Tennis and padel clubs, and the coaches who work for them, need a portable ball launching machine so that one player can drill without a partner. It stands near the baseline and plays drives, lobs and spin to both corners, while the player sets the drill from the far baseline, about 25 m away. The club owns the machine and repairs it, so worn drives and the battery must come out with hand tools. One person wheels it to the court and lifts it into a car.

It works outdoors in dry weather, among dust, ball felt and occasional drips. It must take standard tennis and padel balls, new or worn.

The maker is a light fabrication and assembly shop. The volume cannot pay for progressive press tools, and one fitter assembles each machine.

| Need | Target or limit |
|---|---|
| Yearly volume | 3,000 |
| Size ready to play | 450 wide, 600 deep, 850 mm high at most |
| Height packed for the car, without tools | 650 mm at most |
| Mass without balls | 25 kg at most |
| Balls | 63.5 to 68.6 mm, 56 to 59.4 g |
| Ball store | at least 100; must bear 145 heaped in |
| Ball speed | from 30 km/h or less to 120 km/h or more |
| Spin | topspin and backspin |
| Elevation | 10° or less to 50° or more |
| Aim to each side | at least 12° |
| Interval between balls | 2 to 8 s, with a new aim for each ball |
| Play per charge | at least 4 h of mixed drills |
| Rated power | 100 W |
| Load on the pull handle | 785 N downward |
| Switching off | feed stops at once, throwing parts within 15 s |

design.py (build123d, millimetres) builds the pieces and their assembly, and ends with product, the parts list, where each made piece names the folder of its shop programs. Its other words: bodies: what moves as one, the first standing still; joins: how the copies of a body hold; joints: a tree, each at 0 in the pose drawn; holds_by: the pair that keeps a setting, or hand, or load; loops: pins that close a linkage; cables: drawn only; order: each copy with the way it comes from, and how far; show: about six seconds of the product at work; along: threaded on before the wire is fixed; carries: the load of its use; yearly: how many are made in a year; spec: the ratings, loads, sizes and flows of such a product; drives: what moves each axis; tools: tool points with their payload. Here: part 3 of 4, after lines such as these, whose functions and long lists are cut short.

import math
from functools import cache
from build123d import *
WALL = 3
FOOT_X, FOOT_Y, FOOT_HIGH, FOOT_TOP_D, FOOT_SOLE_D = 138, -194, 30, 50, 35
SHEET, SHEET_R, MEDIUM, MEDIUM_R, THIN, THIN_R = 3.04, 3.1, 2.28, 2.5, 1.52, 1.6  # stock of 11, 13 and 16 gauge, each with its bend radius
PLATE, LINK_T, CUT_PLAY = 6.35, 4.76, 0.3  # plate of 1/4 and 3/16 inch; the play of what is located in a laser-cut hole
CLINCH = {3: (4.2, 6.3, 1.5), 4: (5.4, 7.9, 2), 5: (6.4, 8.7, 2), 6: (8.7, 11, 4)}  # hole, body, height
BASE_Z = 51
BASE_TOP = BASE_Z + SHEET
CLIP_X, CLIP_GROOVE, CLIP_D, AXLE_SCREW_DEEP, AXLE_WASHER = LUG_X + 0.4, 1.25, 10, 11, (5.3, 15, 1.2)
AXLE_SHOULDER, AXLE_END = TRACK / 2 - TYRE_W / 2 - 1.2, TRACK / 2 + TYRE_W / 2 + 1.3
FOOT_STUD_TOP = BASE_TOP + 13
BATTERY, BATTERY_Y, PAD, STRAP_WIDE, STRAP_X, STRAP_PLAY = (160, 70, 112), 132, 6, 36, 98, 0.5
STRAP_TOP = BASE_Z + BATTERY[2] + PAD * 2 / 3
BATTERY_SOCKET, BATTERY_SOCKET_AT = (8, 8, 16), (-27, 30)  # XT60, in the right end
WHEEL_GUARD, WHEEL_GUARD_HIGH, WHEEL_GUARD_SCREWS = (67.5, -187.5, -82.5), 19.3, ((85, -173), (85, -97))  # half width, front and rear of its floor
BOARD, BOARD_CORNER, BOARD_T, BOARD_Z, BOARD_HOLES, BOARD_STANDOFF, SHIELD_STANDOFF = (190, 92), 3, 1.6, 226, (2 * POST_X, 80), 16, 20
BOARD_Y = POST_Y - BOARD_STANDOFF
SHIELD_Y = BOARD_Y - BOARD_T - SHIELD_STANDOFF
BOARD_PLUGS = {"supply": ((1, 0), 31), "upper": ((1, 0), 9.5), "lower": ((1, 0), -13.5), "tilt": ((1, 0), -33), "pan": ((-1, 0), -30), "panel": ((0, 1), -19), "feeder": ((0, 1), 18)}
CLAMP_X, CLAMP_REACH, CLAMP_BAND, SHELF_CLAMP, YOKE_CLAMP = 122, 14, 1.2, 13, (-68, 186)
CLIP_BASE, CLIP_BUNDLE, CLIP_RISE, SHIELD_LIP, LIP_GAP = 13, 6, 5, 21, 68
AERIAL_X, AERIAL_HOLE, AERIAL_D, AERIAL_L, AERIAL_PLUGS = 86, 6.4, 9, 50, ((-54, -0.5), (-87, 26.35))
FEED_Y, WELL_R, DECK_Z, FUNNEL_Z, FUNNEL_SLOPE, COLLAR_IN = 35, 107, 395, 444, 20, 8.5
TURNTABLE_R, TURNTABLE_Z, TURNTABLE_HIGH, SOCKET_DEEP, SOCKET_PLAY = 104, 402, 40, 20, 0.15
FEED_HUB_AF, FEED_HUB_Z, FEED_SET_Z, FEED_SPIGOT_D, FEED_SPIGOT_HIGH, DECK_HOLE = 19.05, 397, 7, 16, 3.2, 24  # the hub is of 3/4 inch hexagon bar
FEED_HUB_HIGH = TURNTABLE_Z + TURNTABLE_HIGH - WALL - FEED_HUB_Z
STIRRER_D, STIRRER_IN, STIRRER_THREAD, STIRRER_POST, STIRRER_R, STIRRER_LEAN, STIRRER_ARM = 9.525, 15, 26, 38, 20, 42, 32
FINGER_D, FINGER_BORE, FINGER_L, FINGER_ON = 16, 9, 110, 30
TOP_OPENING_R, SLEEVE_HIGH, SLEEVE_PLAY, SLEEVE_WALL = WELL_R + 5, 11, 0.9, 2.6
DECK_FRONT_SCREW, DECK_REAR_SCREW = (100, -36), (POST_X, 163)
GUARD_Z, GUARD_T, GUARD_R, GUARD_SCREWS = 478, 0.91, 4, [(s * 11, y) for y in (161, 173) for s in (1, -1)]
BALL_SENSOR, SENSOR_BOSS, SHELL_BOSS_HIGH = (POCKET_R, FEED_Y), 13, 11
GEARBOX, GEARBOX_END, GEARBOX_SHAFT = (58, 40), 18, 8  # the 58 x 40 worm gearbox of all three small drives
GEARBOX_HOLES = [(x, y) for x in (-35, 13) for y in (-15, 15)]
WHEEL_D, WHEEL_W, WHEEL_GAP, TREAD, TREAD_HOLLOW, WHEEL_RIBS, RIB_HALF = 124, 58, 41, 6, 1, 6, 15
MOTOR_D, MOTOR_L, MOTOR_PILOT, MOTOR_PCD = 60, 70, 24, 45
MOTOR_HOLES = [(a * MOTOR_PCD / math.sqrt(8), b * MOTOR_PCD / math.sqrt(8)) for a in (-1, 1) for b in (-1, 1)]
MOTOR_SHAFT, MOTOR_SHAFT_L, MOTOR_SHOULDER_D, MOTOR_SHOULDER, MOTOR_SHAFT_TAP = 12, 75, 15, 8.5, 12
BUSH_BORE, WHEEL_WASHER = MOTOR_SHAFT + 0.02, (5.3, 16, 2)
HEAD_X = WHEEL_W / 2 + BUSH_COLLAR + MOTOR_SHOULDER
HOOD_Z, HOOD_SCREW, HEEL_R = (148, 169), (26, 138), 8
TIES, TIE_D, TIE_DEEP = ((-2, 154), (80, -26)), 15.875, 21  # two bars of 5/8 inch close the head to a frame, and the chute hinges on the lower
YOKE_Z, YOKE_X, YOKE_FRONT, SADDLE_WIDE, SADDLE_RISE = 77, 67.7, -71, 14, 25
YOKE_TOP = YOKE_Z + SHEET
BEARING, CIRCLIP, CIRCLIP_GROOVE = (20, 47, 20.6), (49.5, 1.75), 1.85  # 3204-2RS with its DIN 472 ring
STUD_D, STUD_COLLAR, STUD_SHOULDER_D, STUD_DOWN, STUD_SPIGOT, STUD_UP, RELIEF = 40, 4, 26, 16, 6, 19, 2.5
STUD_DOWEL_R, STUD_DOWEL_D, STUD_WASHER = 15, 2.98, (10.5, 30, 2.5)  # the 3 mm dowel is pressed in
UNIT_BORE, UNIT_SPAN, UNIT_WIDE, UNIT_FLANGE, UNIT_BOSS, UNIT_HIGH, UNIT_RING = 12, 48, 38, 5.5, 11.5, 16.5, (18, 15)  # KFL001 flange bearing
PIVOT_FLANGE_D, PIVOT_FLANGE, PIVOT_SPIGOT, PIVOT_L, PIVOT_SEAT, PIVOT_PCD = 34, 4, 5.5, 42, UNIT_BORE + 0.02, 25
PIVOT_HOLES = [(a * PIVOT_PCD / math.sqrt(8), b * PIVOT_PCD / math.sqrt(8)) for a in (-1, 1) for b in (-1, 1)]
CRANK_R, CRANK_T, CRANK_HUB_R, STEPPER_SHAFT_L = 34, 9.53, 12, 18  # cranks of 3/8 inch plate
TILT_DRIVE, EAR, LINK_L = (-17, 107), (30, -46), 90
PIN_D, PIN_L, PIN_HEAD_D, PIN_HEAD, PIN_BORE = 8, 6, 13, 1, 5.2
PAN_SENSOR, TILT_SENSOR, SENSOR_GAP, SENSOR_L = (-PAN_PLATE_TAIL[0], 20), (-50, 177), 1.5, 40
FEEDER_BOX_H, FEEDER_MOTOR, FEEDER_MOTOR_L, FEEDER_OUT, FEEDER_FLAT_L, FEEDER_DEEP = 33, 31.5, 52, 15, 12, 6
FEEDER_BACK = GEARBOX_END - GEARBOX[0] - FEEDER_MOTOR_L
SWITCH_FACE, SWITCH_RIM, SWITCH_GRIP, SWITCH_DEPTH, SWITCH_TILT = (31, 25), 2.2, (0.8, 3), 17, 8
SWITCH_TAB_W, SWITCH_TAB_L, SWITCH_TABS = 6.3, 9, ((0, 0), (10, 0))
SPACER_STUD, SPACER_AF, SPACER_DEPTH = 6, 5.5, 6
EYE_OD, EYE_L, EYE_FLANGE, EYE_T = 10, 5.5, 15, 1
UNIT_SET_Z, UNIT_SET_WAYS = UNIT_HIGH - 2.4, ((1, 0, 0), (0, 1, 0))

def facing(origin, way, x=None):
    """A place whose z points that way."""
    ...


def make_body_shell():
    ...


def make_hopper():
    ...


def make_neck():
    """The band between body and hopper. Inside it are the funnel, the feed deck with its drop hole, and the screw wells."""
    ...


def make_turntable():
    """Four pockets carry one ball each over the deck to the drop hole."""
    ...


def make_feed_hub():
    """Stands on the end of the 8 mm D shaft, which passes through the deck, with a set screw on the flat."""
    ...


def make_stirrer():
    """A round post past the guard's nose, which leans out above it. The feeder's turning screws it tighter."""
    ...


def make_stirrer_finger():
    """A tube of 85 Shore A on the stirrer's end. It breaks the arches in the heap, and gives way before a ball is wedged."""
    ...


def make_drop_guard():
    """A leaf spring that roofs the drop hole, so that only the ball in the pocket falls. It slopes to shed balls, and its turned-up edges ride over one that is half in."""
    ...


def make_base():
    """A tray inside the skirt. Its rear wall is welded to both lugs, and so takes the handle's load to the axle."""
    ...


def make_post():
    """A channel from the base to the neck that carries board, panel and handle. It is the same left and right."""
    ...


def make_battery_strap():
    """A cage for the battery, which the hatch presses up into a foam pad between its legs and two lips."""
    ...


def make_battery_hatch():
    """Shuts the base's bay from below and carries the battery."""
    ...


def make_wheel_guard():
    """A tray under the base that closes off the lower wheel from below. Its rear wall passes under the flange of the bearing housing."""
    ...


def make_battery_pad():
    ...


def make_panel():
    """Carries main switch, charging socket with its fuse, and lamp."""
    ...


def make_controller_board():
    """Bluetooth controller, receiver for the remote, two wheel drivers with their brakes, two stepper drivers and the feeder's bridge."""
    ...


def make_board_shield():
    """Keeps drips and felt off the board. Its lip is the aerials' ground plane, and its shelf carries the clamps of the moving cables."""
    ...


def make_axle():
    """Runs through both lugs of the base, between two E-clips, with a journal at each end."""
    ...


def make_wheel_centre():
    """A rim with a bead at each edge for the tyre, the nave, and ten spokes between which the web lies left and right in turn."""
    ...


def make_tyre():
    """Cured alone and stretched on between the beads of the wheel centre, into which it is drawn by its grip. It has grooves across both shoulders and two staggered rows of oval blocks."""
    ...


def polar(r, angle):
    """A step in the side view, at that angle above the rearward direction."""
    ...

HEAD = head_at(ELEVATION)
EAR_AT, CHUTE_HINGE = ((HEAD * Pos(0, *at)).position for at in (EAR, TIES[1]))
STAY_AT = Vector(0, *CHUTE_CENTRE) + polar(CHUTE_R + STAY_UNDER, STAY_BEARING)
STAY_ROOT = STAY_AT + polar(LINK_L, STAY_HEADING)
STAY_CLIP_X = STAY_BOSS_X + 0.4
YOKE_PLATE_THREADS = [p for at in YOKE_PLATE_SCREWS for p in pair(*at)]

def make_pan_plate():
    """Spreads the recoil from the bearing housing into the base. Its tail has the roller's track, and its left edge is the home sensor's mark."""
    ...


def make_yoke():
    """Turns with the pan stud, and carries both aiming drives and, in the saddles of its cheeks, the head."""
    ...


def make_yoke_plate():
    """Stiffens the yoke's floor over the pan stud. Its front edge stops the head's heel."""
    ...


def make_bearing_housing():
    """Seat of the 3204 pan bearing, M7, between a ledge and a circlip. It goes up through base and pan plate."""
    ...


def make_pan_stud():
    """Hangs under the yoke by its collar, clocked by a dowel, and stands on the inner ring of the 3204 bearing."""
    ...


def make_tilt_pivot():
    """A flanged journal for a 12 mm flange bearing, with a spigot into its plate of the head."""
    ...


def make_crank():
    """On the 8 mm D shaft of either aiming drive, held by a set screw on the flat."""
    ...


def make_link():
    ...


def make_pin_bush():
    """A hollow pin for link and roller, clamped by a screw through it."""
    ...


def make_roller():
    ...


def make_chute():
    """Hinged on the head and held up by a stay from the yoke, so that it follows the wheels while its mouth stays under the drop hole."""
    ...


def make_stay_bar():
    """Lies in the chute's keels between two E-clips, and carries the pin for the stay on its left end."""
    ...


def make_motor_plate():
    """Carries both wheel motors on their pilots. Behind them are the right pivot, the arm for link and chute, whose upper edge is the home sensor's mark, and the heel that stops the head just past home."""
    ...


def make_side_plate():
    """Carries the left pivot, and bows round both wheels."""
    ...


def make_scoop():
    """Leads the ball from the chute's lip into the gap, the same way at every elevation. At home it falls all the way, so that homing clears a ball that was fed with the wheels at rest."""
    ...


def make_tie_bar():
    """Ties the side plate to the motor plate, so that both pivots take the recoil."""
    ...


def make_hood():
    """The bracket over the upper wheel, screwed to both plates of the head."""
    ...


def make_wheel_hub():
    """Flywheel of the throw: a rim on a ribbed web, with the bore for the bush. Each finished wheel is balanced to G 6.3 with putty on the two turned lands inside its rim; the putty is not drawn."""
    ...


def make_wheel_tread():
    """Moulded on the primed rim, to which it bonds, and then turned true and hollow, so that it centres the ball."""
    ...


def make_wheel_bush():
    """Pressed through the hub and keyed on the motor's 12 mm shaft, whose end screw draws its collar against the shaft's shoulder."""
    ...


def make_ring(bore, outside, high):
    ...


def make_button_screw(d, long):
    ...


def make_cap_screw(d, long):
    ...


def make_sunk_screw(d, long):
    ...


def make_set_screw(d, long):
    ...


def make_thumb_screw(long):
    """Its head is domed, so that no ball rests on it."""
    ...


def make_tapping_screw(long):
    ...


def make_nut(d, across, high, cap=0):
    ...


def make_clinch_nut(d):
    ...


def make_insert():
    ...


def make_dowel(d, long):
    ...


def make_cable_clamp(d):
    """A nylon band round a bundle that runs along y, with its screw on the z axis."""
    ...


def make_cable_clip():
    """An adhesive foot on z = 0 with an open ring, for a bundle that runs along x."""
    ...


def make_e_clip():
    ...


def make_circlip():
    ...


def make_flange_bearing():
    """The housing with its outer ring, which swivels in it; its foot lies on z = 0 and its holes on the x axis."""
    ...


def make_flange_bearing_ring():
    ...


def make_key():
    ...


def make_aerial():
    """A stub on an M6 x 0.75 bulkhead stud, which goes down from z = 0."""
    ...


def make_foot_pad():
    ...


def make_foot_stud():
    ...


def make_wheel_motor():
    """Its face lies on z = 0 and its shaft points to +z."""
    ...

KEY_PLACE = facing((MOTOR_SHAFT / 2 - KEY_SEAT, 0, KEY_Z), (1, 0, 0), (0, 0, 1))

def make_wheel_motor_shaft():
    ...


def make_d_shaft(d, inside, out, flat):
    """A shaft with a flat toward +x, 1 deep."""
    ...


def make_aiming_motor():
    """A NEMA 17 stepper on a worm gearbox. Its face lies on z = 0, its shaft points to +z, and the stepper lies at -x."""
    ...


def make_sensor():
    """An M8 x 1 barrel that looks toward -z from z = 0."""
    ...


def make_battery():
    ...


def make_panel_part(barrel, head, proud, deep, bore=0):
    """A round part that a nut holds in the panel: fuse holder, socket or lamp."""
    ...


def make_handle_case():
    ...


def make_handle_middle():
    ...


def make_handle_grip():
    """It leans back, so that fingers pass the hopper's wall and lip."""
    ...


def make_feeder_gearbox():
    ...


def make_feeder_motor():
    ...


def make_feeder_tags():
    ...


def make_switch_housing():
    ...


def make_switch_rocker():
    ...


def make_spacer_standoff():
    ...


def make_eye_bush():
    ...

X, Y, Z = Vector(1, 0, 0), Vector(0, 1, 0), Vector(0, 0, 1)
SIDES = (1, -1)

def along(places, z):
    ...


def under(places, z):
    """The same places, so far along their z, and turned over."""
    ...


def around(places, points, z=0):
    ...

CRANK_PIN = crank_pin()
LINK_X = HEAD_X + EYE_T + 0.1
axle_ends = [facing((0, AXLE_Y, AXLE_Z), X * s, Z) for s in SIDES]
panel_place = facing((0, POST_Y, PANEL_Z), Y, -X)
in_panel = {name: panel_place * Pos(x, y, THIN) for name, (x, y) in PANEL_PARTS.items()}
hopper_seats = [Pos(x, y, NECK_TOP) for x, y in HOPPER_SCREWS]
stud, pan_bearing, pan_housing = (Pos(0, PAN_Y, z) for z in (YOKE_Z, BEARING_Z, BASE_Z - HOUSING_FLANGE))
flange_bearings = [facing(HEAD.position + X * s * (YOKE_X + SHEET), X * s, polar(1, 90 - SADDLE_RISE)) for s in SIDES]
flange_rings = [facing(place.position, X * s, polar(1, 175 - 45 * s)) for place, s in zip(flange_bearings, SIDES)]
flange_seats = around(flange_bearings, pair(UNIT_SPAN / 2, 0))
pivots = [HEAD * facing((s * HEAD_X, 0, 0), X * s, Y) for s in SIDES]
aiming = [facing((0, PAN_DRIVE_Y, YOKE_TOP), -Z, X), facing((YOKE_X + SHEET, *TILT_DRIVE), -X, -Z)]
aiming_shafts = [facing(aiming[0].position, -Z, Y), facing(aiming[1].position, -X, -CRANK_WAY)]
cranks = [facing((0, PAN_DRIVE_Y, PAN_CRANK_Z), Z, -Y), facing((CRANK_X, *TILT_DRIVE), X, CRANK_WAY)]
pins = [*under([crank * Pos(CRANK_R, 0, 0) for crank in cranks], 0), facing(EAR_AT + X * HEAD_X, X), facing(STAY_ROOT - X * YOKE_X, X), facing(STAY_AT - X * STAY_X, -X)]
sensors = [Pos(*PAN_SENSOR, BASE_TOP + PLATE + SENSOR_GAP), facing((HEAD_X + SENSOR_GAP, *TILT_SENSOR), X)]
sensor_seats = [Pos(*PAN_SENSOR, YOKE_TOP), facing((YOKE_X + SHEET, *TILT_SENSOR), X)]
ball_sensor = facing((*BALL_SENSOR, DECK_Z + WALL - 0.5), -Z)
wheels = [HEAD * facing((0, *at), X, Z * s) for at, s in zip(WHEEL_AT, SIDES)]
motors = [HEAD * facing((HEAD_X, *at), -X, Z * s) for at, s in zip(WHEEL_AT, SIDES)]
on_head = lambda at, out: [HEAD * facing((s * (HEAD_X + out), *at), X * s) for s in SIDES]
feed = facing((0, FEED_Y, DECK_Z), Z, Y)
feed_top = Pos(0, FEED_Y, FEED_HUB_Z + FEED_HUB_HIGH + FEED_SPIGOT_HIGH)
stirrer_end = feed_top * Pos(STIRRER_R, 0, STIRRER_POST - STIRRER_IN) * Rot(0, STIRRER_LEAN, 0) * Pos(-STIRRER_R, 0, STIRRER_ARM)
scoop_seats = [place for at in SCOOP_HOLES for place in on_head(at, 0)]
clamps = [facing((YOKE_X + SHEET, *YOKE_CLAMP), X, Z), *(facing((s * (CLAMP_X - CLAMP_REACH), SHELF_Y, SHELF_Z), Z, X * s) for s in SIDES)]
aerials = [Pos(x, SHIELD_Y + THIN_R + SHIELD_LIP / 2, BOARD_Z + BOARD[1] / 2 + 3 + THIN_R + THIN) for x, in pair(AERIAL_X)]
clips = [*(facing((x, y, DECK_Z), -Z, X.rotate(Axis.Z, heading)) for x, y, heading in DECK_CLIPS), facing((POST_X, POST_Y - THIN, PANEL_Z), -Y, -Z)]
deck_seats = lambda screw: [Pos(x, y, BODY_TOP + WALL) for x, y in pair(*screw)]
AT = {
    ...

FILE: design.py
    "Yoke plate screw": under([Pos(x, y, YOKE_Z) for x, y in YOKE_PLATE_THREADS], 0),
    "Flange bearing": flange_bearings,
    "Flange bearing ring": flange_rings,
    "Ring set screw": [ring * facing(Vector(way) * (UNIT_BORE / 2 + 4) + Z * UNIT_SET_Z, way) for ring in flange_rings for way in UNIT_SET_WAYS],
    "Tilt housing screw": along(flange_seats, UNIT_FLANGE),
    "Tilt housing nut": under(flange_seats, -SHEET),
    "Stay nut": under(pins[3:4], -SHEET),
    "Yoke nut": under(clamps[:1], -SHEET),
    "Shelf nut": under(clamps[1:], -THIN),
    "Large cable clamp": clamps[:2],
    "Small cable clamp": clamps[2:],
    "Cable clip": clips,
    "Clamp screw": along(clamps, 2 * CLAMP_BAND),
    "Stay clip": [facing(STAY_AT + X * s * STAY_CLIP_X, X * s, Z) for s in SIDES],
    "Aiming motor": aiming,
    "Aiming shaft": aiming_shafts,
    "Aiming motor screw": around(aiming, GEARBOX_HOLES, SHEET),
    "Crank": cranks,
    "Crank set screw": [crank * facing((-13, 0, CRANK_T / 2), -X) for crank in cranks],
    "Pin bush": pins,
    "Crank pin screw": along([*pins[:2], pins[4]], PIN_L + PIN_HEAD),
    "Ear pin screw": along(pins[2:4], PIN_L + PIN_HEAD),
    "Link": [facing(CRANK_PIN + X * LINK_X, X, EAR_AT - CRANK_PIN), facing(pins[3].position + X * (EYE_T + 0.1), X, STAY_AT - STAY_ROOT)],
    "Link bush": under(pins[1:], EYE_T + 0.1),
    "Home sensor": sensors,
    "Sensor nut": sensor_seats + under(sensor_seats, -SHEET) + [facing((*BALL_SENSOR, DECK_Z - SENSOR_BOSS), -Z)],
    "Tilt pivot": pivots,

    "Pivot screw": around(pivots, PIVOT_HOLES, PIVOT_FLANGE),
    "Tie bar": [HEAD * facing((0, *at), X) for at in TIES],
    "Tie screw": on_head(TIES[0], MEDIUM),
    "Hinge screw": on_head(TIES[1], 0),
    "Scoop screw": scoop_seats,
    "Scoop nut": under(scoop_seats, -PLATE - THIN),
    "Hood screw": on_head(HOOD_SCREW, MEDIUM),
    "Wheel motor": motors,
    "Wheel motor shaft": motors,
    "Wheel motor screw": around(motors, MOTOR_HOLES, PLATE),
    "Wheel hub": wheels,
    "Wheel tread": wheels,
    "Wheel bush": wheels,
    "Wheel key": [motor * KEY_PLACE for motor in motors],
    "Wheel washer": under(wheels, -WHEEL_W / 2),
    "Wheel screw": under(wheels, -WHEEL_W / 2 - WHEEL_WASHER[2]),
    "Feed motor screw": around([feed], GEARBOX_HOLES, WALL),
    "Feed set screw": [facing((GEARBOX_SHAFT / 2 - 1 + 6, FEED_Y, FEED_HUB_Z + FEED_SET_Z), X)],
    "Stirrer washer": [feed_top],
    "Stirrer nut": along([feed_top], STUD_WASHER[2]),
    "Guard screw": [Pos(x, y, GUARD_Z + GUARD_T) for x, y in GUARD_SCREWS],
    "Neck front screw": deck_seats(DECK_FRONT_SCREW),
    "Neck rear screw": deck_seats(DECK_REAR_SCREW),
    "Hopper insert": hopper_seats,
    "Hopper screw": along(hopper_seats, SLEEVE_HIGH),
}


def copies(name, piece):
    return [place * piece for place in AT[name]]


if __name__ == "__main__":
    assembly = Compound(children=[
        make_base(),  # Base-1
        make_body_shell(),  # Body shell-1
        make_neck(),  # Neck-1
        make_hopper(),  # Hopper-1
        *copies("Hopper insert", make_insert()),  # Hopper insert
        *copies("Hopper screw", make_thumb_screw(16)),  # Hopper screw
        *copies("Skirt screw", make_button_screw(5, 10)),  # Skirt screw
        *copies("Skirt nut", make_clinch_nut(5)),  # Skirt nut
        *copies("Foot pad", make_foot_pad()),  # Foot pad
        *copies("Foot stud", make_foot_stud()),  # Foot stud
        *copies("Foot nut", make_nut(10, 16, 5)),  # Foot nut
        *copies("Foot lock nut", make_nut(10, 16, 8.4, 3)),  # Foot lock nut
        axle_ends[0] * make_axle(),  # Axle-1
        *copies("Axle clip", make_e_clip()),  # Axle clip
        *copies("Wheel centre", make_wheel_centre()),  # Wheel centre
        *copies("Tyre", make_tyre()),  # Tyre
        *copies("Axle washer", make_ring(*AXLE_WASHER)),  # Axle washer
        *copies("Axle screw", make_button_screw(5, 10)),  # Axle screw
        *copies("Post", make_post()),  # Post
        *copies("Post screw", make_button_screw(5, 8)),  # Post screw
        *copies("Post nut", make_clinch_nut(5)),  # Post nut
        *copies("Top nut", make_clinch_nut(4)),  # Top nut
        Pos(0, BATTERY_Y, BASE_Z) * make_battery(),  # Battery-1
        Pos(0, 0, BASE_Z - MEDIUM) * make_battery_hatch(),  # Battery hatch-1
        *copies("Hatch screw", make_button_screw(5, 8)),  # Hatch screw
        *copies("Hatch nut", make_clinch_nut(5)),  # Hatch nut
        Pos(0, 0, BASE_Z - WHEEL_GUARD_HIGH) * make_wheel_guard(),  # Wheel guard-1
        *copies("Wheel guard screw", make_button_screw(5, 8)),  # Wheel guard screw
        *copies("Wheel guard nut", make_clinch_nut(5)),  # Wheel guard nut
        Pos(0, BATTERY_Y, STRAP_TOP - PAD) * make_battery_pad(),  # Battery pad-1
        Pos(0, BATTERY_Y, 0) * make_battery_strap(),  # Battery strap-1
        *copies("Strap screw", make_button_screw(5, 8)),  # Strap screw
        *copies("Strap nut", make_clinch_nut(5)),  # Strap nut
        facing((0, BOARD_Y, BOARD_Z), -Y, X) * make_controller_board(),  # Controller board-1
        facing((0, SHIELD_Y, BOARD_Z), -Y, X) * make_board_shield(),  # Board shield-1
        *copies("Board standoff", make_ring(3, CLINCH[3][0], BOARD_STANDOFF)),  # Board standoff
        *copies("Shield standoff", make_spacer_standoff()),  # Shield standoff
        *copies("Shield screw", make_button_screw(3, 6)),  # Shield screw
        *copies("Aerial", make_aerial()),  # Aerial
        *copies("Aerial nut", make_nut(6, 10, 3)),  # Aerial nut
        panel_place * make_panel(),  # Panel-1
        *copies("Panel screw", make_button_screw(4, 6)),  # Panel screw
        *copies("Panel nut", make_clinch_nut(4)),  # Panel nut
        in_panel["switch"] * make_switch_housing(),  # Main switch-1
        in_panel["switch"] * make_switch_rocker(),  # Main switch rocker-1
        in_panel["fuse"] * make_panel_part(12, 15, 10, 27),  # Fuse holder-1
        in_panel["socket"] * make_panel_part(12, 15, 2, 18, 5.6),  # Charging socket-1
        in_panel["lamp"] * make_panel_part(8, 10, 3, 18),  # Lamp-1
        *copies("Barrel nut", make_nut(12, 18, 6)),  # Barrel nut
        *copies("Lamp nut", make_nut(8, 13, 4)),  # Lamp nut
        make_handle_case(),  # Handle case-1
        make_handle_middle(),  # Handle middle-1
        make_handle_grip(),  # Handle grip-1
        *copies("Handle screw", make_cap_screw(5, 25)),  # Handle screw
        Pos(0, 0, BASE_TOP) * make_pan_plate(),  # Pan plate-1
        *copies("Pan plate screw", make_button_screw(6, 10)),  # Pan plate screw
        pan_housing * make_bearing_housing(),  # Bearing housing-1
        *copies("Pan housing screw", make_button_screw(6, 16)),  # Pan housing screw
        pan_bearing * make_ring(30.6, *BEARING[1:]),  # Bearing outer ring-1
        pan_bearing * make_ring(BEARING[0], 30, BEARING[2]),  # Bearing inner ring-1
        pan_bearing * Pos(0, 0, BEARING[2]) * make_circlip(),  # Bearing clip-1
        stud * make_pan_stud(),  # Pan stud-1
        stud * Pos(STUD_DOWEL_R, 0, -STUD_COLLAR) * make_dowel(3, 8),  # Stud dowel-1
        *copies("Stud washer", make_ring(*STUD_WASHER)),  # Stud washer
        *copies("Stud nut", make_nut(10, 16, 8.4, 3)),  # Stud nut
        *copies("Pan nut", make_nut(12, 18, 10.8, 3.6)),  # Pan nut
        make_yoke(),  # Yoke-1
        Pos(0, 0, YOKE_TOP) * make_yoke_plate(),  # Yoke plate-1
        *copies("Yoke plate screw", make_button_screw(6, 10)),  # Yoke plate screw
        *copies("Yoke nut", make_clinch_nut(4)),  # Yoke nut
        *copies("Stay nut", make_clinch_nut(5)),  # Stay nut
        *copies("Flange bearing", make_flange_bearing()),  # Flange bearing
        *copies("Flange bearing ring", make_flange_bearing_ring()),  # Flange bearing ring
        *copies("Ring set screw", make_set_screw(4, 4)),  # Ring set screw
        *copies("Tilt housing screw", make_button_screw(6, 12)),  # Tilt housing screw
        *copies("Tilt housing nut", make_clinch_nut(6)),  # Tilt housing nut
        *copies("Large cable clamp", make_cable_clamp(12)),  # Large cable clamp
        *copies("Small cable clamp", make_cable_clamp(7.5)),  # Small cable clamp
        *copies("Cable clip", make_cable_clip()),  # Cable clip
        *copies("Clamp screw", make_button_screw(4, 8)),  # Clamp screw
        *copies("Shelf nut", make_clinch_nut(4)),  # Shelf nut
        make_chute(),  # Chute-1
        facing(STAY_AT, -X) * make_stay_bar(),  # Stay bar-1
        *copies("Stay clip", make_e_clip()),  # Stay clip
        *copies("Aiming motor", make_aiming_motor()),  # Aiming motor
        *copies("Aiming shaft", make_d_shaft(GEARBOX_SHAFT, 33, STEPPER_SHAFT_L, 15)),  # Aiming shaft
        *copies("Aiming motor screw", make_button_screw(4, 10)),  # Aiming motor screw
        *copies("Crank", make_crank()),  # Crank
        *copies("Crank set screw", make_set_screw(5, 10)),  # Crank set screw
        *copies("Pin bush", make_pin_bush()),  # Pin bush
        *copies("Crank pin screw", make_button_screw(5, 16)),  # Crank pin screw
        *copies("Ear pin screw", make_button_screw(5, 12)),  # Ear pin screw
        *copies("Link bush", make_eye_bush()),  # Link bush
        pins[0] * Pos(0, 0, 0.15) * make_roller(),  # Roller-1
        *copies("Link", make_link()),  # Link
        *copies("Home sensor", make_sensor()),  # Home sensor
        ball_sensor * make_sensor(),  # Ball sensor-1
        *copies("Sensor nut", make_nut(8, 13, 4)),  # Sensor nut
        HEAD * make_motor_plate(),  # Motor plate-1
        HEAD * make_side_plate(),  # Side plate-1
        *copies("Tie bar", make_tie_bar()),  # Tie bar
        *copies("Tie screw", make_button_screw(8, 25)),  # Tie screw
        *copies("Hinge screw", make_sunk_screw(8, 25)),  # Hinge screw
        HEAD * make_scoop(),  # Scoop-1
        *copies("Scoop screw", make_sunk_screw(4, 10)),  # Scoop screw
        *copies("Scoop nut", make_clinch_nut(4)),  # Scoop nut
        HEAD * make_hood(),  # Hood-1
        *copies("Hood screw", make_button_screw(5, 8)),  # Hood screw
        *copies("Tilt pivot", make_tilt_pivot()),  # Tilt pivot
        *copies("Pivot screw", make_button_screw(4, 10)),  # Pivot screw
        *copies("Wheel motor", make_wheel_motor()),  # Wheel motor
        *copies("Wheel motor shaft", make_wheel_motor_shaft()),  # Wheel motor shaft
        *copies("Wheel motor screw", make_button_screw(4, 12)),  # Wheel motor screw
        *copies("Wheel hub", make_wheel_hub()),  # Wheel hub
        *copies("Wheel tread", make_wheel_tread()),  # Wheel tread
        *copies("Wheel bush", make_wheel_bush()),  # Wheel bush
        *copies("Wheel key", make_key()),  # Wheel key
        *copies("Wheel washer", make_ring(*WHEEL_WASHER)),  # Wheel washer
        *copies("Wheel screw", make_button_screw(5, 12)),  # Wheel screw
        feed * make_feeder_gearbox(),  # Feed gearbox-1
        feed * make_feeder_motor(),  # Feed motor-1
        feed * make_feeder_tags(),  # Feed motor tags-1
        Pos(0, FEED_Y, DECK_Z) * make_d_shaft(GEARBOX_SHAFT, FEEDER_BOX_H, FEEDER_OUT, FEEDER_FLAT_L),  # Feed shaft-1
        *copies("Feed motor screw", make_button_screw(4, 8)),  # Feed motor screw
        facing((0, FEED_Y, FEED_HUB_Z), Z, -Y) * make_feed_hub(),  # Feed hub-1
        *copies("Feed set screw", make_set_screw(5, 6)),  # Feed set screw
        Pos(0, FEED_Y, TURNTABLE_Z) * make_turntable(),  # Turntable-1
        feed_top * Pos(0, 0, -STIRRER_IN) * make_stirrer(),  # Stirrer-1
        stirrer_end * Pos(0, 0, -FINGER_ON) * make_stirrer_finger(),  # Stirrer finger-1
        *copies("Stirrer washer", make_ring(*STUD_WASHER)),  # Stirrer washer
        *copies("Stirrer nut", make_nut(10, 16, 5)),  # Stirrer nut
        Pos(0, 0, GUARD_Z) * make_drop_guard(),  # Drop guard-1
        *copies("Guard screw", make_tapping_screw(13)),  # Guard screw
        *copies("Neck front screw", make_tapping_screw(16)),  # Neck front screw
        *copies("Neck rear screw", make_button_screw(4, 10)),  # Neck rear screw
    ])


# ---------------------------------------------------------------- the product
def named(name, *numbers):
    """The copies of a piece: those with these numbers, or all."""
    return [f"{name}-{k}" for k in numbers or range(1, len(AT[name]) + 1)]


def xyz(v):
    return [round(c, 4) for c in v]


def way_of(place):
    return Plane(place).z_dir


def put(names, way, travel):
    return {"put": [names] if isinstance(names, str) else names, "from": xyz(way), "travel": travel}


def fit(name, travel, *numbers):
    """Steps that bring these copies in along their own axes, those of one direction together."""
    ways = {}
    for copy in named(name, *numbers):
        ways.setdefault(tuple(xyz(way_of(AT[name][int(copy.rpartition("-")[2]) - 1]))), []).append(copy)
    return [put(names, way, travel) for way, names in ways.items()]


def thread(d, pitch, start, end, male=False):
    return {"male": male, "d": d, "pitch": pitch, "from": list(start), "to": list(end)}


def made(name, material, finish, *threads):
    return name, {"folder": name.lower().replace(" ", "_"), "material": material, "finish": finish, **({"threads": list(threads)} if threads else {})}


def unit(bought, material, finish, grams, *threads):
    return {"bought": bought, "material": material, "finish": finish, "grams": grams, **({"threads": list(threads)} if threads else {})}


def hinge(name, on, at, axis, **more):
    return {"name": name, "type": "hinge", "on": on, "moves": name, "at": xyz(at), "axis": xyz(axis), **more}


SHELL_BLACK, BLACK, STEEL = "#323234 plastic", "#141415 plastic", "#1b1b1c paint"
WHEEL_MOTOR = "permanent-magnet DC motor 60 x 70, 24 V, 7000 rpm idle, 0.15 N m at 6000 rpm and 5 A, two sealed ball bearings, keyed shaft 12 x 75 with a 15 mm shoulder"
PAN_BEARING = "double-row angular contact ball bearing 3204-2RS, 20 x 47 x 20.6"
FLANGE_BEARING = "self-aligning flange ball bearing KFL001, bore 12, two holes 48 apart"
AIMING_MOTOR = "NEMA 17 stepper motor 24 V 1.2 A on a self-locking 31:1 worm gearbox 58 x 40, 3 N m, shaft 8 mm"
FEED_MOTOR = "worm gear motor 24 V 10 rpm, 3.5 N m, 58 x 40, shaft 8 mm"
HANDLE = "telescopic trolley handle, three aluminium sections, self-locking by sprung latch pins with a push-button release, 80 kg"
SWITCH = "rectangular rocker switch 31 x 25, cut-out 28.5 x 22, 1-pole, 16 A"
FOOT = "rubber foot 50 x 30 with an M10 x 36 stud"
# The set screws, and the screws of head, wheels, yoke, pan bearing, cranks and axle, are bought with a locking patch (DIN 267-28)
STANDARD = {
    "ISO7380 M3x6": ["Shield screw"],
    "ISO7380 M4x6": ["Panel screw"],
    "ISO7380 M4x8": ["Feed motor screw", "Clamp screw"],
    "ISO7380 M4x10": ["Pivot screw", "Aiming motor screw", "Neck rear screw"],
    "ISO7380 M4x12": ["Wheel motor screw"],
    "ISO7380 M5x8": ["Hood screw", "Post screw", "Strap screw", "Hatch screw", "Wheel guard screw"],
    "ISO7380 M5x10": ["Skirt screw", "Axle screw"],
    "ISO7380 M5x12": ["Ear pin screw", "Wheel screw"],
    "ISO7380 M5x16": ["Crank pin screw"],
    "ISO7380 M6x10": ["Pan plate screw", "Yoke plate screw"],
    "ISO7380 M6x12": ["Tilt housing screw"],
    "ISO7380 M6x16": ["Pan housing screw"],
    "ISO7380 M8x25": ["Tie screw"],
    "ISO10642 M4x10": ["Scoop screw"],
    "ISO10642 M8x25": ["Hinge screw"],
    "ISO4762 M5x25": ["Handle screw"],
    "ISO4026 M4x4": ["Ring set screw"],
    "ISO4026 M5x6": ["Feed set screw"],
    "ISO4026 M5x10": ["Crank set screw"],
    "TAPPING 4.2x13": ["Guard screw"],
    "TAPPING 4.2x16": ["Neck front screw"],
    "CLINCH M4": ["Top nut", "Panel nut", "Yoke nut", "Shelf nut", "Scoop nut"],
    "CLINCH M5": ["Skirt nut", "Post nut", "Strap nut", "Hatch nut", "Wheel guard nut", "Stay nut"],
    "CLINCH M6": ["Tilt housing nut"],
    "INSERT M4x8": ["Hopper insert"],
    "STANDOFF M3x16": ["Board standoff"],
    "ISO7040 M10": ["Foot lock nut", "Stud nut"],
    "ISO7040 M12": ["Pan nut"],
    "ISO4035 M10": ["Foot nut", "Stirrer nut"],
    "ISO4035 M6x0.75": ["Aerial nut"],
    "ISO4035 M8x1": ["Sensor nut", "Lamp nut"],
    "ISO4035 M12x1": ["Barrel nut"],
    "ISO2338 3x8": ["Stud dowel"],
    "DIN6799 10": ["Axle clip", "Stay clip"],
}
barrel = lambda d, long: thread(d, 1, (0, 0, 0), (0, 0, long), True)
gearbox_threads = lambda deep: [thread(4, 0.7, (x, y, 0), (x, y, -deep)) for x, y in GEARBOX_HOLES]
PIECES = dict([
    made("Hopper", "ABS", SHELL_BLACK),
    made("Neck", "ABS", SHELL_BLACK, thread(8, 1, (*BALL_SENSOR, DECK_Z - SENSOR_BOSS), (*BALL_SENSOR, DECK_Z + WALL))),
    made("Body shell", "ABS", SHELL_BLACK),
    made("Turntable", "ABS", BLACK),
    made("Chute", "ABS", BLACK),
    made("Wheel centre", "PP", BLACK),
    made("Tyre", "rubber NR", "black rubber"),
    made("Wheel hub", "aluminium A380", STEEL),
    made("Wheel tread", "TPU", "#2a2a2b plastic"),
    made("Wheel bush", "aluminium 6061-T6", "#b3141a anodised"),
    made("Base", "mild steel S235", STEEL),
    made("Post", "mild steel S235", STEEL),
    made("Yoke", "mild steel S235", STEEL),
    made("Motor plate", "mild steel S235", "#38383a paint"),
    made("Side plate", "aluminium 6061-T6", STEEL),
    made("Tie bar", "aluminium 6061-T6", "#1b1b1c anodised"),
    made("Stay bar", "aluminium 6061-T6", "#1b1b1c anodised"),
    made("Scoop", "mild steel S235", STEEL),
    made("Pan plate", "mild steel S235", "zinc steel"),
    made("Yoke plate", "mild steel S235", "zinc steel"),
    made("Battery hatch", "aluminium 5052-H32", STEEL),
    made("Wheel guard", "aluminium 5052-H32", STEEL),
    made("Hood", "mild steel S235", STEEL),
    made("Battery strap", "mild steel S235", STEEL),
    made("Panel", "mild steel S235", STEEL),
    made("Board shield", "aluminium 5052-H32", STEEL),
    made("Stirrer", "steel C45", "zinc steel", thread(10, 1.5, (0, 0, 0), (0, 0, STIRRER_THREAD), True)),
    made("Stirrer finger", "TPU", BLACK),
    made("Drop guard", "stainless spring steel 301", "stainless steel"),
    made("Crank", "mild steel S235", "zinc steel"),
    made("Link", "mild steel S235", "zinc steel"),
    made("Axle", "free-cutting steel 11SMnPb30", "zinc steel"),
    made("Pan stud", "free-cutting steel 11SMnPb30", "zinc steel"),
    made("Tilt pivot", "free-cutting steel 11SMnPb30", "zinc steel"),
    made("Bearing housing", "aluminium 6061-T6", "aluminium"),
    made("Feed hub", "aluminium 6061-T6", "aluminium", thread(10, 1.5, (0, 0, FEED_HUB_HIGH + FEED_SPIGOT_HIGH), (0, 0, FEED_HUB_HIGH + FEED_SPIGOT_HIGH - STIRRER_IN - 1))),
    made("Pin bush", "stainless steel 303", "stainless steel"),
    made("Roller", "acetal (POM)", "white plastic"),
    made("Battery pad", "foam", "black foam"),
    made("Controller board", "FR4", "green"),
])
PIECES |= {name: {"bought": size} for size, names in STANDARD.items() for name in names}
PIECES["Skirt screw"]["finish"] = "stainless steel"
PIECES["Axle screw"]["finish"] = "stainless steel"
PIECES["Stud nut"]["finish"] = "blackened steel"
PIECES |= {
    "Wheel motor": unit(WHEEL_MOTOR, "steel", "#232325 paint", 900, *(thread(4, 0.7, (x, y, 0), (x, y, -9)) for x, y in MOTOR_HOLES)),
    "Wheel motor shaft": unit(WHEEL_MOTOR, "steel", "steel", 155, thread(5, 0.8, (0, 0, MOTOR_SHAFT_L), (0, 0, MOTOR_SHAFT_L - MOTOR_SHAFT_TAP))),
    "Wheel key": unit("parallel key DIN6885 A 4 x 4 x 16, steel C45", "steel C45", "steel", 1.9),
    "Wheel washer": unit("washer 5.3 x 16 x 2, aluminium, anodised red", "aluminium", "#b3141a anodised", 1),
    "Bearing outer ring": unit(PAN_BEARING, "bearing steel 100Cr6", "steel", 110),
    "Bearing inner ring": unit(PAN_BEARING, "bearing steel 100Cr6", "steel", 55),
    "Bearing clip": unit("bore circlip DIN 472 47 x 1.75, groove 49.5 x 1.85", "spring steel", "blackened steel", 6.5) | {"flexible": True},
    "Flange bearing": unit(FLANGE_BEARING, "zinc alloy", "zinc alloy", 58),
    "Flange bearing ring": unit(FLANGE_BEARING, "bearing steel 100Cr6", "steel", 14, *(thread(4, 0.7, *(xyz(Vector(way) * d / 2 + Z * UNIT_SET_Z) for d in (UNIT_RING[0], UNIT_BORE))) for way in UNIT_SET_WAYS)),
    "Hopper screw": unit("knurled thumb screw M4 x 16, with collar, domed head 16", "stainless steel 303", "stainless steel", 11, thread(4, 0.7, (0, 0, 0), (0, 0, -16), True)),
    "Aerial": unit("stub aerial for 433 MHz or, as its twin, 2.4 GHz, 9 x 50, on an M6 x 0.75 bulkhead stud, with a U.FL lead", "TPE", BLACK, 8, thread(6, 0.75, (0, 0, 0), (0, 0, -8), True)),
    "Aiming motor": unit(AIMING_MOTOR, "zinc alloy", "#2c2c2e paint", 530, *gearbox_threads(8)),
    "Aiming shaft": unit(AIMING_MOTOR, "steel", "steel", 20),
    "Feed gearbox": unit(FEED_MOTOR, "zinc alloy", "#2c2c2e paint", 230, *gearbox_threads(FEEDER_DEEP)),
    "Feed motor": unit(FEED_MOTOR, "steel", "#2c2c2e paint", 160),
    "Feed motor tags": unit(FEED_MOTOR, "brass", "brass", 0.22),
    "Feed shaft": unit(FEED_MOTOR, "steel", "steel", 18.7),
    "Link bush": unit("flanged plain bush 8 x 10 x 5.5, flange 15, plastic", "filled pa6 with solid lubricant", "dark grey plastic", 0.37),
    "Large cable clamp": unit("nylon cable clamp for a bundle of 12 mm, M4", "PA6", BLACK, 1),
    "Small cable clamp": unit("nylon cable clamp for a bundle of 7.5 mm, M4", "PA6", BLACK, 0.8),
    "Cable clip": unit("self-adhesive nylon cable clip 13 x 13 for a bundle of 6 mm", "PA6", BLACK, 0.5),
    "Axle washer": unit("large washer ISO 7093, 5.3 x 15 x 1.2", "stainless steel", "stainless steel", 1.5),
    **dict.fromkeys(("Stud washer", "Stirrer washer"), unit("large washer ISO 7093, 10.5 x 30 x 2.5", "steel", "blackened steel", 12)),
    "Battery": unit("lithium iron phosphate battery 25.6 V 8 Ah, with 30 A protection board, thermistor and XT60 socket", "PVC", "#1c2a44 plastic", 1900),
    "Handle case": unit(HANDLE, "aluminium", STEEL, 330),
    "Handle middle": unit(HANDLE, "aluminium", STEEL, 190),
    "Handle grip": unit(HANDLE, "aluminium", BLACK, 260),
    "Foot pad": unit(FOOT, "rubber", "black rubber", 50),
    "Foot stud": unit(FOOT, "steel", "blackened steel", 33, thread(10, 1.5, (0, 0, FOOT_HIGH), (0, 0, FOOT_STUD_TOP), True)),
    "Home sensor": unit("inductive proximity sensor M8 x 1, 2 mm, NPN, 10 to 30 V", "brass", "nickel", 14, barrel(8, SENSOR_L - 5)),
    "Ball sensor": unit("diffuse photoelectric sensor M8 x 1, 30 mm, NPN, 10 to 30 V, with M8 plug", "brass", "nickel", 14, barrel(8, SENSOR_L - 5)),
    "Main switch": unit(SWITCH, "pa66", "black plastic", 9.4),
    "Main switch rocker": unit(SWITCH, "pa66", "black plastic", 3.1),
    "Fuse holder": unit("panel fuse holder M12, 16 A, with a 5 A fuse 5 x 20", "bakelite", BLACK, 8, barrel(12, -12)),
    "Charging socket": unit("DC barrel socket, panel 5.5 x 2.5, M12, 30 V 5 A", "PA6", BLACK, 4, barrel(12, -12)),
    "Lamp": unit("panel indicator lamp 8 mm, LED, 12 V DC, green", "brass", "chrome", 5, barrel(8, -12)),
    "Shield standoff": unit("male-female hexagon standoff M3 x 20 + 6, 5.5 across flats, brass", "brass", "brass", 4.45, thread(3, 0.5, (0, 0, -0.75), (0, 0, -SPACER_STUD), True), thread(3, 0.5, (0, 0, SHIELD_STANDOFF), (0, 0, SHIELD_STANDOFF - SPACER_DEPTH))),
}

throwing = lambda k: [f"Wheel {n}-{k}" for n in ("hub", "tread", "bush", "motor shaft", "key", "washer", "screw")]
every = lambda *names: [c for n in names for c in named(n)]
cranked = lambda k: [f"Crank-{k}", f"Aiming shaft-{k}", f"Crank set screw-{k}", f"Pin bush-{k}", f"Crank pin screw-{k}"]
BODIES = {
    "frame": ["Base-1"],
    "pan": ["Yoke-1", "Yoke plate-1", "Pan stud-1", "Stud dowel-1", "Bearing inner ring-1", "Pin bush-4", "Ear pin screw-2", "Large cable clamp-1", "Clamp screw-1", *named("Sensor nut", 1, 2, 3, 4),
            *every("Stud washer", "Stud nut", "Pan nut", "Yoke plate screw", "Yoke nut", "Stay nut", "Flange bearing", "Tilt housing screw", "Tilt housing nut", "Aiming motor", "Aiming motor screw", "Home sensor")],
    "tilt": ["Motor plate-1", "Side plate-1", "Hood-1", "Scoop-1", "Pin bush-3", "Ear pin screw-1",
             *every("Flange bearing ring", "Ring set screw", "Tie bar", "Tie screw", "Hinge screw", "Hood screw", "Scoop screw", "Scoop nut", "Tilt pivot", "Pivot screw", "Wheel motor", "Wheel motor screw")],
    "chute": ["Chute-1", "Stay bar-1", "Pin bush-5", "Crank pin screw-3", *named("Stay clip")],
    "stay": ["Link-2", *named("Link bush", 3, 4)],
    "upper wheel": throwing(1),
    "lower wheel": throwing(2),
    "feed": ["Turntable-1", "Stirrer-1", "Stirrer finger-1", "Feed hub-1", "Feed shaft-1", "Feed set screw-1", "Stirrer washer-1", "Stirrer nut-1"],
    "pan crank": cranked(1),
    "roller": ["Roller-1"],
    "tilt crank": cranked(2),
    "link": ["Link-1", *named("Link bush", 1, 2)],
    "right transport wheel": ["Wheel centre-1", "Tyre-1"],
    "left transport wheel": ["Wheel centre-2", "Tyre-2"],
    "main switch": ["Main switch rocker-1"],
    "handle middle": ["Handle middle-1"],
    "handle grip": ["Handle grip-1"],
}

JOINS = [
    *([c, "Base-1", "press"] for c in every("Skirt nut", "Strap nut", "Hatch nut", "Wheel guard nut")),
    *([c, "Yoke-1", "press"] for c in every("Yoke nut", "Stay nut", "Tilt housing nut")),
    *([c, "Post-1" if place.position.X > 0 else "Post-2", "press"] for n in ("Post nut", "Top nut", "Panel nut", "Board standoff") for c, place in zip(named(n), AT[n])),
    ["Bearing outer ring-1", "Bearing housing-1", "press"],
    *([f"{a}-{k}", f"{b}-{k}", how] for k in (1, 2) for a, b, how in (("Wheel bush", "Wheel hub", "press"), ("Wheel tread", "Wheel hub", "overmould"), ("Tyre", "Wheel centre", "press"))),
    *([f"Link bush-{k}", f"Link-{(k + 1) // 2}", "press"] for k in (1, 2, 3, 4)),
    *([c, "Board shield-1", "press"] for c in named("Shelf nut")),
    *([c, "Scoop-1", "press"] for c in named("Scoop nut")),
    *([c, "Neck-1", "press"] for c in named("Hopper insert")),  # set with heat
    ["Stud dowel-1", "Pan stud-1", "press"],
    ["Stirrer finger-1", "Stirrer-1", "press"],
    *([c, on, "glue"] for c, on in zip(named("Cable clip"), ("Neck-1", "Neck-1", "Post-1"))),
    ["Main switch-1", "Panel-1", "snap"],
    ["Battery pad-1", "Battery strap-1", "glue"],
]

post_steps = lambda k: [{"put": [f"Post-{k}"]}, *fit("Post nut", 8, 2 * k - 1, 2 * k, 2 * k + 3, 2 * k + 4), *fit("Panel nut", 8, 2 * k - 1, 2 * k), *fit("Top nut", 8, k), put(named("Board standoff", 2 * k - 1, 2 * k), Y, 20)]
ORDER = [
    {"put": ["Base-1"]},
    *fit("Skirt nut", 8),
    *fit("Strap nut", 8),
    *fit("Hatch nut", 8),
    *fit("Wheel guard nut", 8),
    put("Pan plate-1", Z, 30),
    {"group": "pan bearing", "steps": [{"put": ["Bearing housing-1"]}, put(["Bearing outer ring-1", "Bearing inner ring-1"], Z, 30), put("Bearing clip-1", Z, 10)]},
    put("@pan bearing", -Z, 30),
    *fit("Pan housing screw", 20),
    *fit("Pan plate screw", 14),
    *(step for k in (1, 2) for step in (
        {"group": f"foot {k}", "steps": [{"put": [f"Foot pad-{k}", f"Foot stud-{k}"]}, put(f"Foot nut-{k}", Z, 25)]},
        put(f"@foot {k}", -Z, 25),
    )),
    *fit("Foot lock nut", 16),
    put("Axle-1", X, 2 * AXLE_END),
    put(named("Axle clip"), -Z, 20),
    *(step for k, s in zip((1, 2), SIDES) for step in (
        {"group": f"transport wheel {k}", "steps": [{"put": [f"Wheel centre-{k}"]}, put(f"Tyre-{k}", X * s, 45)]},
        put(f"@transport wheel {k}", X * s, 50),
    )),
    *fit("Axle washer", 5),
    *fit("Axle screw", 15),
    {"group": "strap", "steps": [{"put": ["Battery strap-1"]}, put("Battery pad-1", -Z, 120)]},
    put("@strap", Z, 30),
    *fit("Strap screw", 14),
    *(step for k in (1, 2) for step in ({"group": f"post {k}", "steps": post_steps(k)}, put(f"@post {k}", Z, 100))),
    *fit("Post screw", 14),
    *fit("Cable clip", 15, 3),
    put("Controller board-1", -Y, 40),
    *fit("Shield standoff", 8),
    {"group": "shield", "steps": [{"put": ["Board shield-1"]}, *fit("Shelf nut", 8), *fit("Aerial", 12), *fit("Aerial nut", 10)]},
    put("@shield", -Y, 60),
    *fit("Shield screw", 8),
    {"group": "yoke", "steps": [
        {"put": ["Yoke-1"]},
        *fit("Yoke nut", 8),
        *fit("Stay nut", 8),
        *fit("Tilt housing nut", 8),
        put("Yoke plate-1", Z, 20),
        {"group": "stud", "steps": [{"put": ["Pan stud-1"]}, put("Stud dowel-1", Z, 20)]},
        put("@stud", -Z, 30),
        *fit("Yoke plate screw", 14),
        *fit("Pan nut", 20),
        {"group": "stay", "steps": [{"put": ["Link-2"]}, *fit("Link bush", 8, 3, 4)]},
        put("@stay", X, 8),
        *fit("Pin bush", 12, 4),
        *fit("Ear pin screw", 16, 2),
        put(["Aiming motor-1", "Aiming shaft-1"], Z, 25),
        put(["Aiming motor-2", "Aiming shaft-2"], X, 25),
        *fit("Aiming motor screw", 12),
        put("Crank-1", -Z, 15),
        put("Crank-2", -X, 15),
        *fit("Crank set screw", 12),
        put("Roller-1", -Z, 10),
        {"group": "link", "steps": [{"put": ["Link-1"]}, *fit("Link bush", 8, 1, 2)]},
        put("@link", -X, 8),
        *fit("Pin bush", 12, 1, 2),
        *fit("Crank pin screw", 20, 1, 2),
        *fit("Home sensor", 30),
        *fit("Sensor nut", 24, 1, 2, 3, 4),
    ]},
    put("@yoke", Z, 50),
    *fit("Stud washer", 20),
    *fit("Stud nut", 20),

    {"group": "head", "steps": [
        {"put": ["Motor plate-1"]},
        *(put([f"Wheel motor-{k}", f"Wheel motor shaft-{k}"], X, 80) for k in (1, 2)),
        *fit("Wheel motor screw", 16),
        *fit("Wheel key", 8),
        *(step for k in (1, 2) for step in (
            {"group": f"throwing wheel {k}", "steps": [{"put": [f"Wheel hub-{k}"]}, {"put": [f"Wheel tread-{k}"], "in_place": "poured"}, put(f"Wheel bush-{k}", X, 62)]},  # the tread is moulded on
            put(f"@throwing wheel {k}", -X, 70),
        )),
        *fit("Wheel washer", 5),
        *fit("Wheel screw", 15),
        put(named("Tie bar"), -X, 10),
        *fit("Hinge screw", 28, 1),
        {"group": "scoop", "steps": [{"put": ["Scoop-1"]}, *fit("Scoop nut", 8)]},
        put("@scoop", -X, 10),
        *fit("Scoop screw", 14, 1, 3),
        {"group": "chute", "steps": [{"put": ["Chute-1"]}, put("Stay bar-1", -X, 90), put(named("Stay clip"), -Z, 20)]},
        put("@chute", -X, 85),
        put("Side plate-1", -X, 10),
        *fit("Hinge screw", 28, 2),
        *fit("Scoop screw", 14, 2, 4),
        put("Hood-1", Plane(HEAD).z_dir, 50),
        *fit("Tie screw", 28),
        *fit("Hood screw", 12),
        *fit("Tilt pivot", 10),
        *fit("Pivot screw", 14),
    ]},
    put("@head", polar(1, 180 - SADDLE_RISE), 190),  # its journals come to rest in the saddles
    *(put([f"Flange bearing-{k}", f"Flange bearing ring-{k}"], X * s, 22) for k, s in zip((1, 2), SIDES)),
    *fit("Tilt housing screw", 16),
    *fit("Ring set screw", 8),  # locked last, so that the cheeks' scatter puts no load along the axis
    *fit("Pin bush", 35, 3, 5),
    *fit("Ear pin screw", 35, 1),
    *fit("Crank pin screw", 20, 3),
    *fit("Large cable clamp", 15),
    *fit("Small cable clamp", 15),
    *fit("Clamp screw", 12),
    put("Body shell-1", Z, 370),
    *fit("Skirt screw", 14),
    put(["Handle case-1", "Handle middle-1", "Handle grip-1"], Y, 30),
    *fit("Handle screw", 35),
    {"group": "feeder", "steps": [
        {"put": ["Neck-1"]},
        *fit("Hopper insert", 40),
        {"group": "feed drive", "steps": [{"put": ["Feed gearbox-1", "Feed motor-1", "Feed motor tags-1", "Feed shaft-1"]}, put("Feed hub-1", Z, 15), *fit("Feed set screw", 10)]},
        put("@feed drive", -Z, 45),
        *fit("Feed motor screw", 12),
        *fit("Cable clip", 10, 1, 2),
        put("Ball sensor-1", -Z, 20),
        *fit("Sensor nut", 36, 5),
        put("Turntable-1", Z, 70),
        *fit("Stirrer washer", 5),
        {"group": "stirrer", "steps": [{"put": ["Stirrer-1"]}, put("Stirrer nut-1", -Z, 25), put("Stirrer finger-1", way_of(stirrer_end), 35)]},
        put("@stirrer", Z, 20),
        put("Drop guard-1", Z, 10),
        *fit("Guard screw", 16),
    ]},
    put("@feeder", Z, 60),
    *fit("Neck front screw", 60),
    *fit("Neck rear screw", 70),
    # The feeder's lead is clipped and plugged through the panel's opening; then the panel's own lead is plugged, and the panel shuts it
    {"group": "panel", "steps": [
        {"put": ["Panel-1"]},
        put(["Main switch-1", "Main switch rocker-1", "Fuse holder-1", "Charging socket-1", "Lamp-1"], Y, 32),
        *fit("Barrel nut", 30),
        *fit("Lamp nut", 22),
    ]},
    put("@panel", Y, 45),
    *fit("Panel screw", 20),
    put("Wheel guard-1", -Z, 20),
    *fit("Wheel guard screw", 12),
    put("Battery-1", -Z, 120),
    put("Battery hatch-1", -Z, 10),
    *fit("Hatch screw", 12),
    put("Hopper-1", Z, 170),
    *fit("Hopper screw", 20),
]


def lead(d, finish, *way):
    """A cable through places (body, point) or (body, point, direction); where no direction is given it runs on smoothly."""
    points = [Vector(place[1]) for place in way]
    smooth = lambda k: (points[k] - points[k - 1]).normalized() + (points[k + 1] - points[k]).normalized()
    return {"d": d, "finish": finish, "through": [[place[0], xyz(points[k]), xyz((Vector(place[2]) if place[2:] else smooth(k)).normalized())] for k, place in enumerate(way)]}


def plug(name, shift=0):
    """The end of a cable in one of the board's sockets."""
    (out, up), at = BOARD_PLUGS[name]
    x, z = (at + shift, BOARD[1] / 2 - 10) if up else (out * (BOARD[0] / 2 - 10), at + shift)
    return "frame", (x, BOARD_Y - BOARD_T - 3, BOARD_Z + z), (-out, 0, -up)


def aerial_plug(k, way):
    """The end of an aerial's lead on its U.FL socket."""
    x, z = AERIAL_PLUGS[k]
    return "frame", (x, BOARD_Y - BOARD_T - 2, BOARD_Z + z), way


def clamped(k, bundle, across, up):
    """A cable's place in the bundle that one of the clamps holds."""
    return "frame" if k else "pan", (clamps[k] * Pos(CLAMP_REACH + across, 0, bundle / 2 + CLAMP_BAND + 0.1 + up)).position, Y


def clipped(k, across, up, way=1):
    """A lead's place in one of the adhesive clips."""
    return "frame", (clips[k] * Pos(0, across, CLIP_RISE + up)).position, Plane(clips[k]).x_dir * way


def pole(s):
    """The plus (1) or minus (-1) pin of the battery's socket."""
    return BATTERY[0] / 2 + BATTERY_SOCKET[0], BATTERY_Y + BATTERY_SOCKET_AT[0], BASE_Z + BATTERY_SOCKET_AT[1] + s * 3.6


def motor_lead(k):
    """Where the lead leaves a wheel motor's can, toward the tilt axis."""
    inward = (HEAD.position - wheels[k].position).normalized()
    return "tilt", wheels[k].position + X * (HEAD_X + MOTOR_L - 12) + inward * (MOTOR_D / 2), inward


def behind(part, deep, way, x=0, y=0):
    """A terminal behind the switch panel, and the way that its lead runs there."""
    return "frame", (in_panel[part] * Pos(x, y, -deep)).position, way


on = lambda body, *points: [(body, p) for p in points]
SHEATH, RED, BLUE = "black rubber", "red plastic", "blue plastic"
SWITCH_TAB_END = SWITCH_DEPTH + SWITCH_TAB_L - 2
FEED_TAG = (FEED_Y + FEEDER_BACK - 8, DECK_Z - FEEDER_BOX_H / 2)
# Rails
#   25.6 V, 25 A: battery (XT60, 2 x 2.5 mm2), the board's 25 A fuse, and the two wheel relays.
#   25.6 V switched, 5 A fuse on the board: through the main switch (2 x 0.75 mm2) to the relays' coils, steppers, feeder and converters.
#     The switch so cuts every drive: each relay drops, parts its motor from the board and lays a 1.5 ohm resistor across it, which stops the wheel in about 10 s.
#   12 V, 1 A and 3.3 V, 1 A: converters on the board, for gate drivers, sensors and lamp, and for controller, receiver and amplifiers.
#   Charging, 29.2 V, 3 A: socket, the panel's 5 A fuse and a diode on the board, so that the socket is dead without a charger; 2 x 0.75 mm2.
# Loads, each on a socket that fits no other plug
#   upper (XT30 female) and lower (XT30 male) wheel motor: a half bridge each, which drives and brakes; 5 A, held to 10 A either way by shunt, amplifier and comparators; 2 x 1.5 mm2. Speed from back-EMF.
#   pan (XH 7) and tilt (XH 8): an A4988 each, set to 1.2 A, 4 x 0.33 mm2, and the home sensor, 12 V NPN, 3 x 0.25 mm2. The worms hold without a brake.
#   feeder (XH 5): a DRV8871 bridge, limited to 1.2 A, 2 x 0.33 mm2, and the ball sensor, 12 V NPN, 3 x 0.25 mm2.
#   panel (VH 6): switch, charging socket, and the lamp at 12 V, 2 x 0.33 mm2.
#   aerials (U.FL): Bluetooth on the right, and on the left 433 MHz for the hand remote, which is left out like the phone.
CABLES = [
    lead(3.6, RED, ("frame", pole(1), X), *on("frame", (110, 104, 108), (100, 122, 142), (108, 156, 160), (124, 168, 215)), plug("supply", -3.6)),
    lead(3.6, BLUE, ("frame", pole(-1), X), *on("frame", (116, 104, 106), (106, 118, 142), (113, 154, 160), (130, 168, 217)), plug("supply", 3.6)),
    lead(2, RED, plug("panel", 9.9)[:2] + (Z,), *on("frame", (8, 156, 296), (40, 156, 316)), behind("switch", SWITCH_TAB_END, -X, -0.4)),
    lead(2, RED, plug("panel", 5.9)[:2] + (Z,), *on("frame", (-6, 155, 300), (-8, 156, 326)), behind("switch", SWITCH_TAB_END, X, 10.4)),
    lead(2, RED, plug("panel", -5.9)[:2] + (Z,), *on("frame", (-34, 157, 298), (-46, 158, 324)), behind("fuse", 25.5, X, 3.6)),
    lead(2, RED, behind("socket", 18, -Y, 2), *on("frame", (-27, 159, 314), (-24, 163, 324)), behind("fuse", 20, Z, 0, -6)),
    lead(2, BLUE, plug("panel", -9.9)[:2] + (Z,), *on("frame", (-30, 153, 286), (-22, 153, 302)), behind("socket", 18, Y, -2)),
    lead(3, SHEATH, plug("panel")[:2] + (Z,), *on("frame", (-12, 158, 290), (2, 152, 304)), behind("lamp", 18, Y)),
    lead(1.2, SHEATH, ("frame", aerials[0].position - Z * 8, -Z), *on("frame", (78, 154, 261), (58, 153, 258), (-10, 153, 256), (-38, 162, 232)), aerial_plug(0, -X)),
    lead(1.2, SHEATH, ("frame", aerials[1].position - Z * 8, -Z), aerial_plug(1, -Z)),
    lead(5, SHEATH, motor_lead(0), *on("pan", (90, -98, 210)), clamped(0, 12, 2.6, 1), *on("pan", (82, -35, 209)), *on("frame", (121, 48, 243)), clamped(1, 12, 2.6, 1), *on("frame", (118, 162, 216)), plug("upper")),
    lead(5, SHEATH, motor_lead(1), *on("pan", (104, -116, 172)), clamped(0, 12, -2.6, 1), *on("pan", (81, -35, 203)), *on("frame", (116, 50, 240)), clamped(1, 12, -2.6, 1), *on("frame", (113, 160, 202)), plug("lower")),
    lead(4, SHEATH, ("pan", (92, TILT_DRIVE[0] + 21, 174), Y), *on("frame", (150, 70, 166)), clamped(1, 12, 0, -3.8), *on("frame", (114, 160, 184)), plug("tilt", 5)),
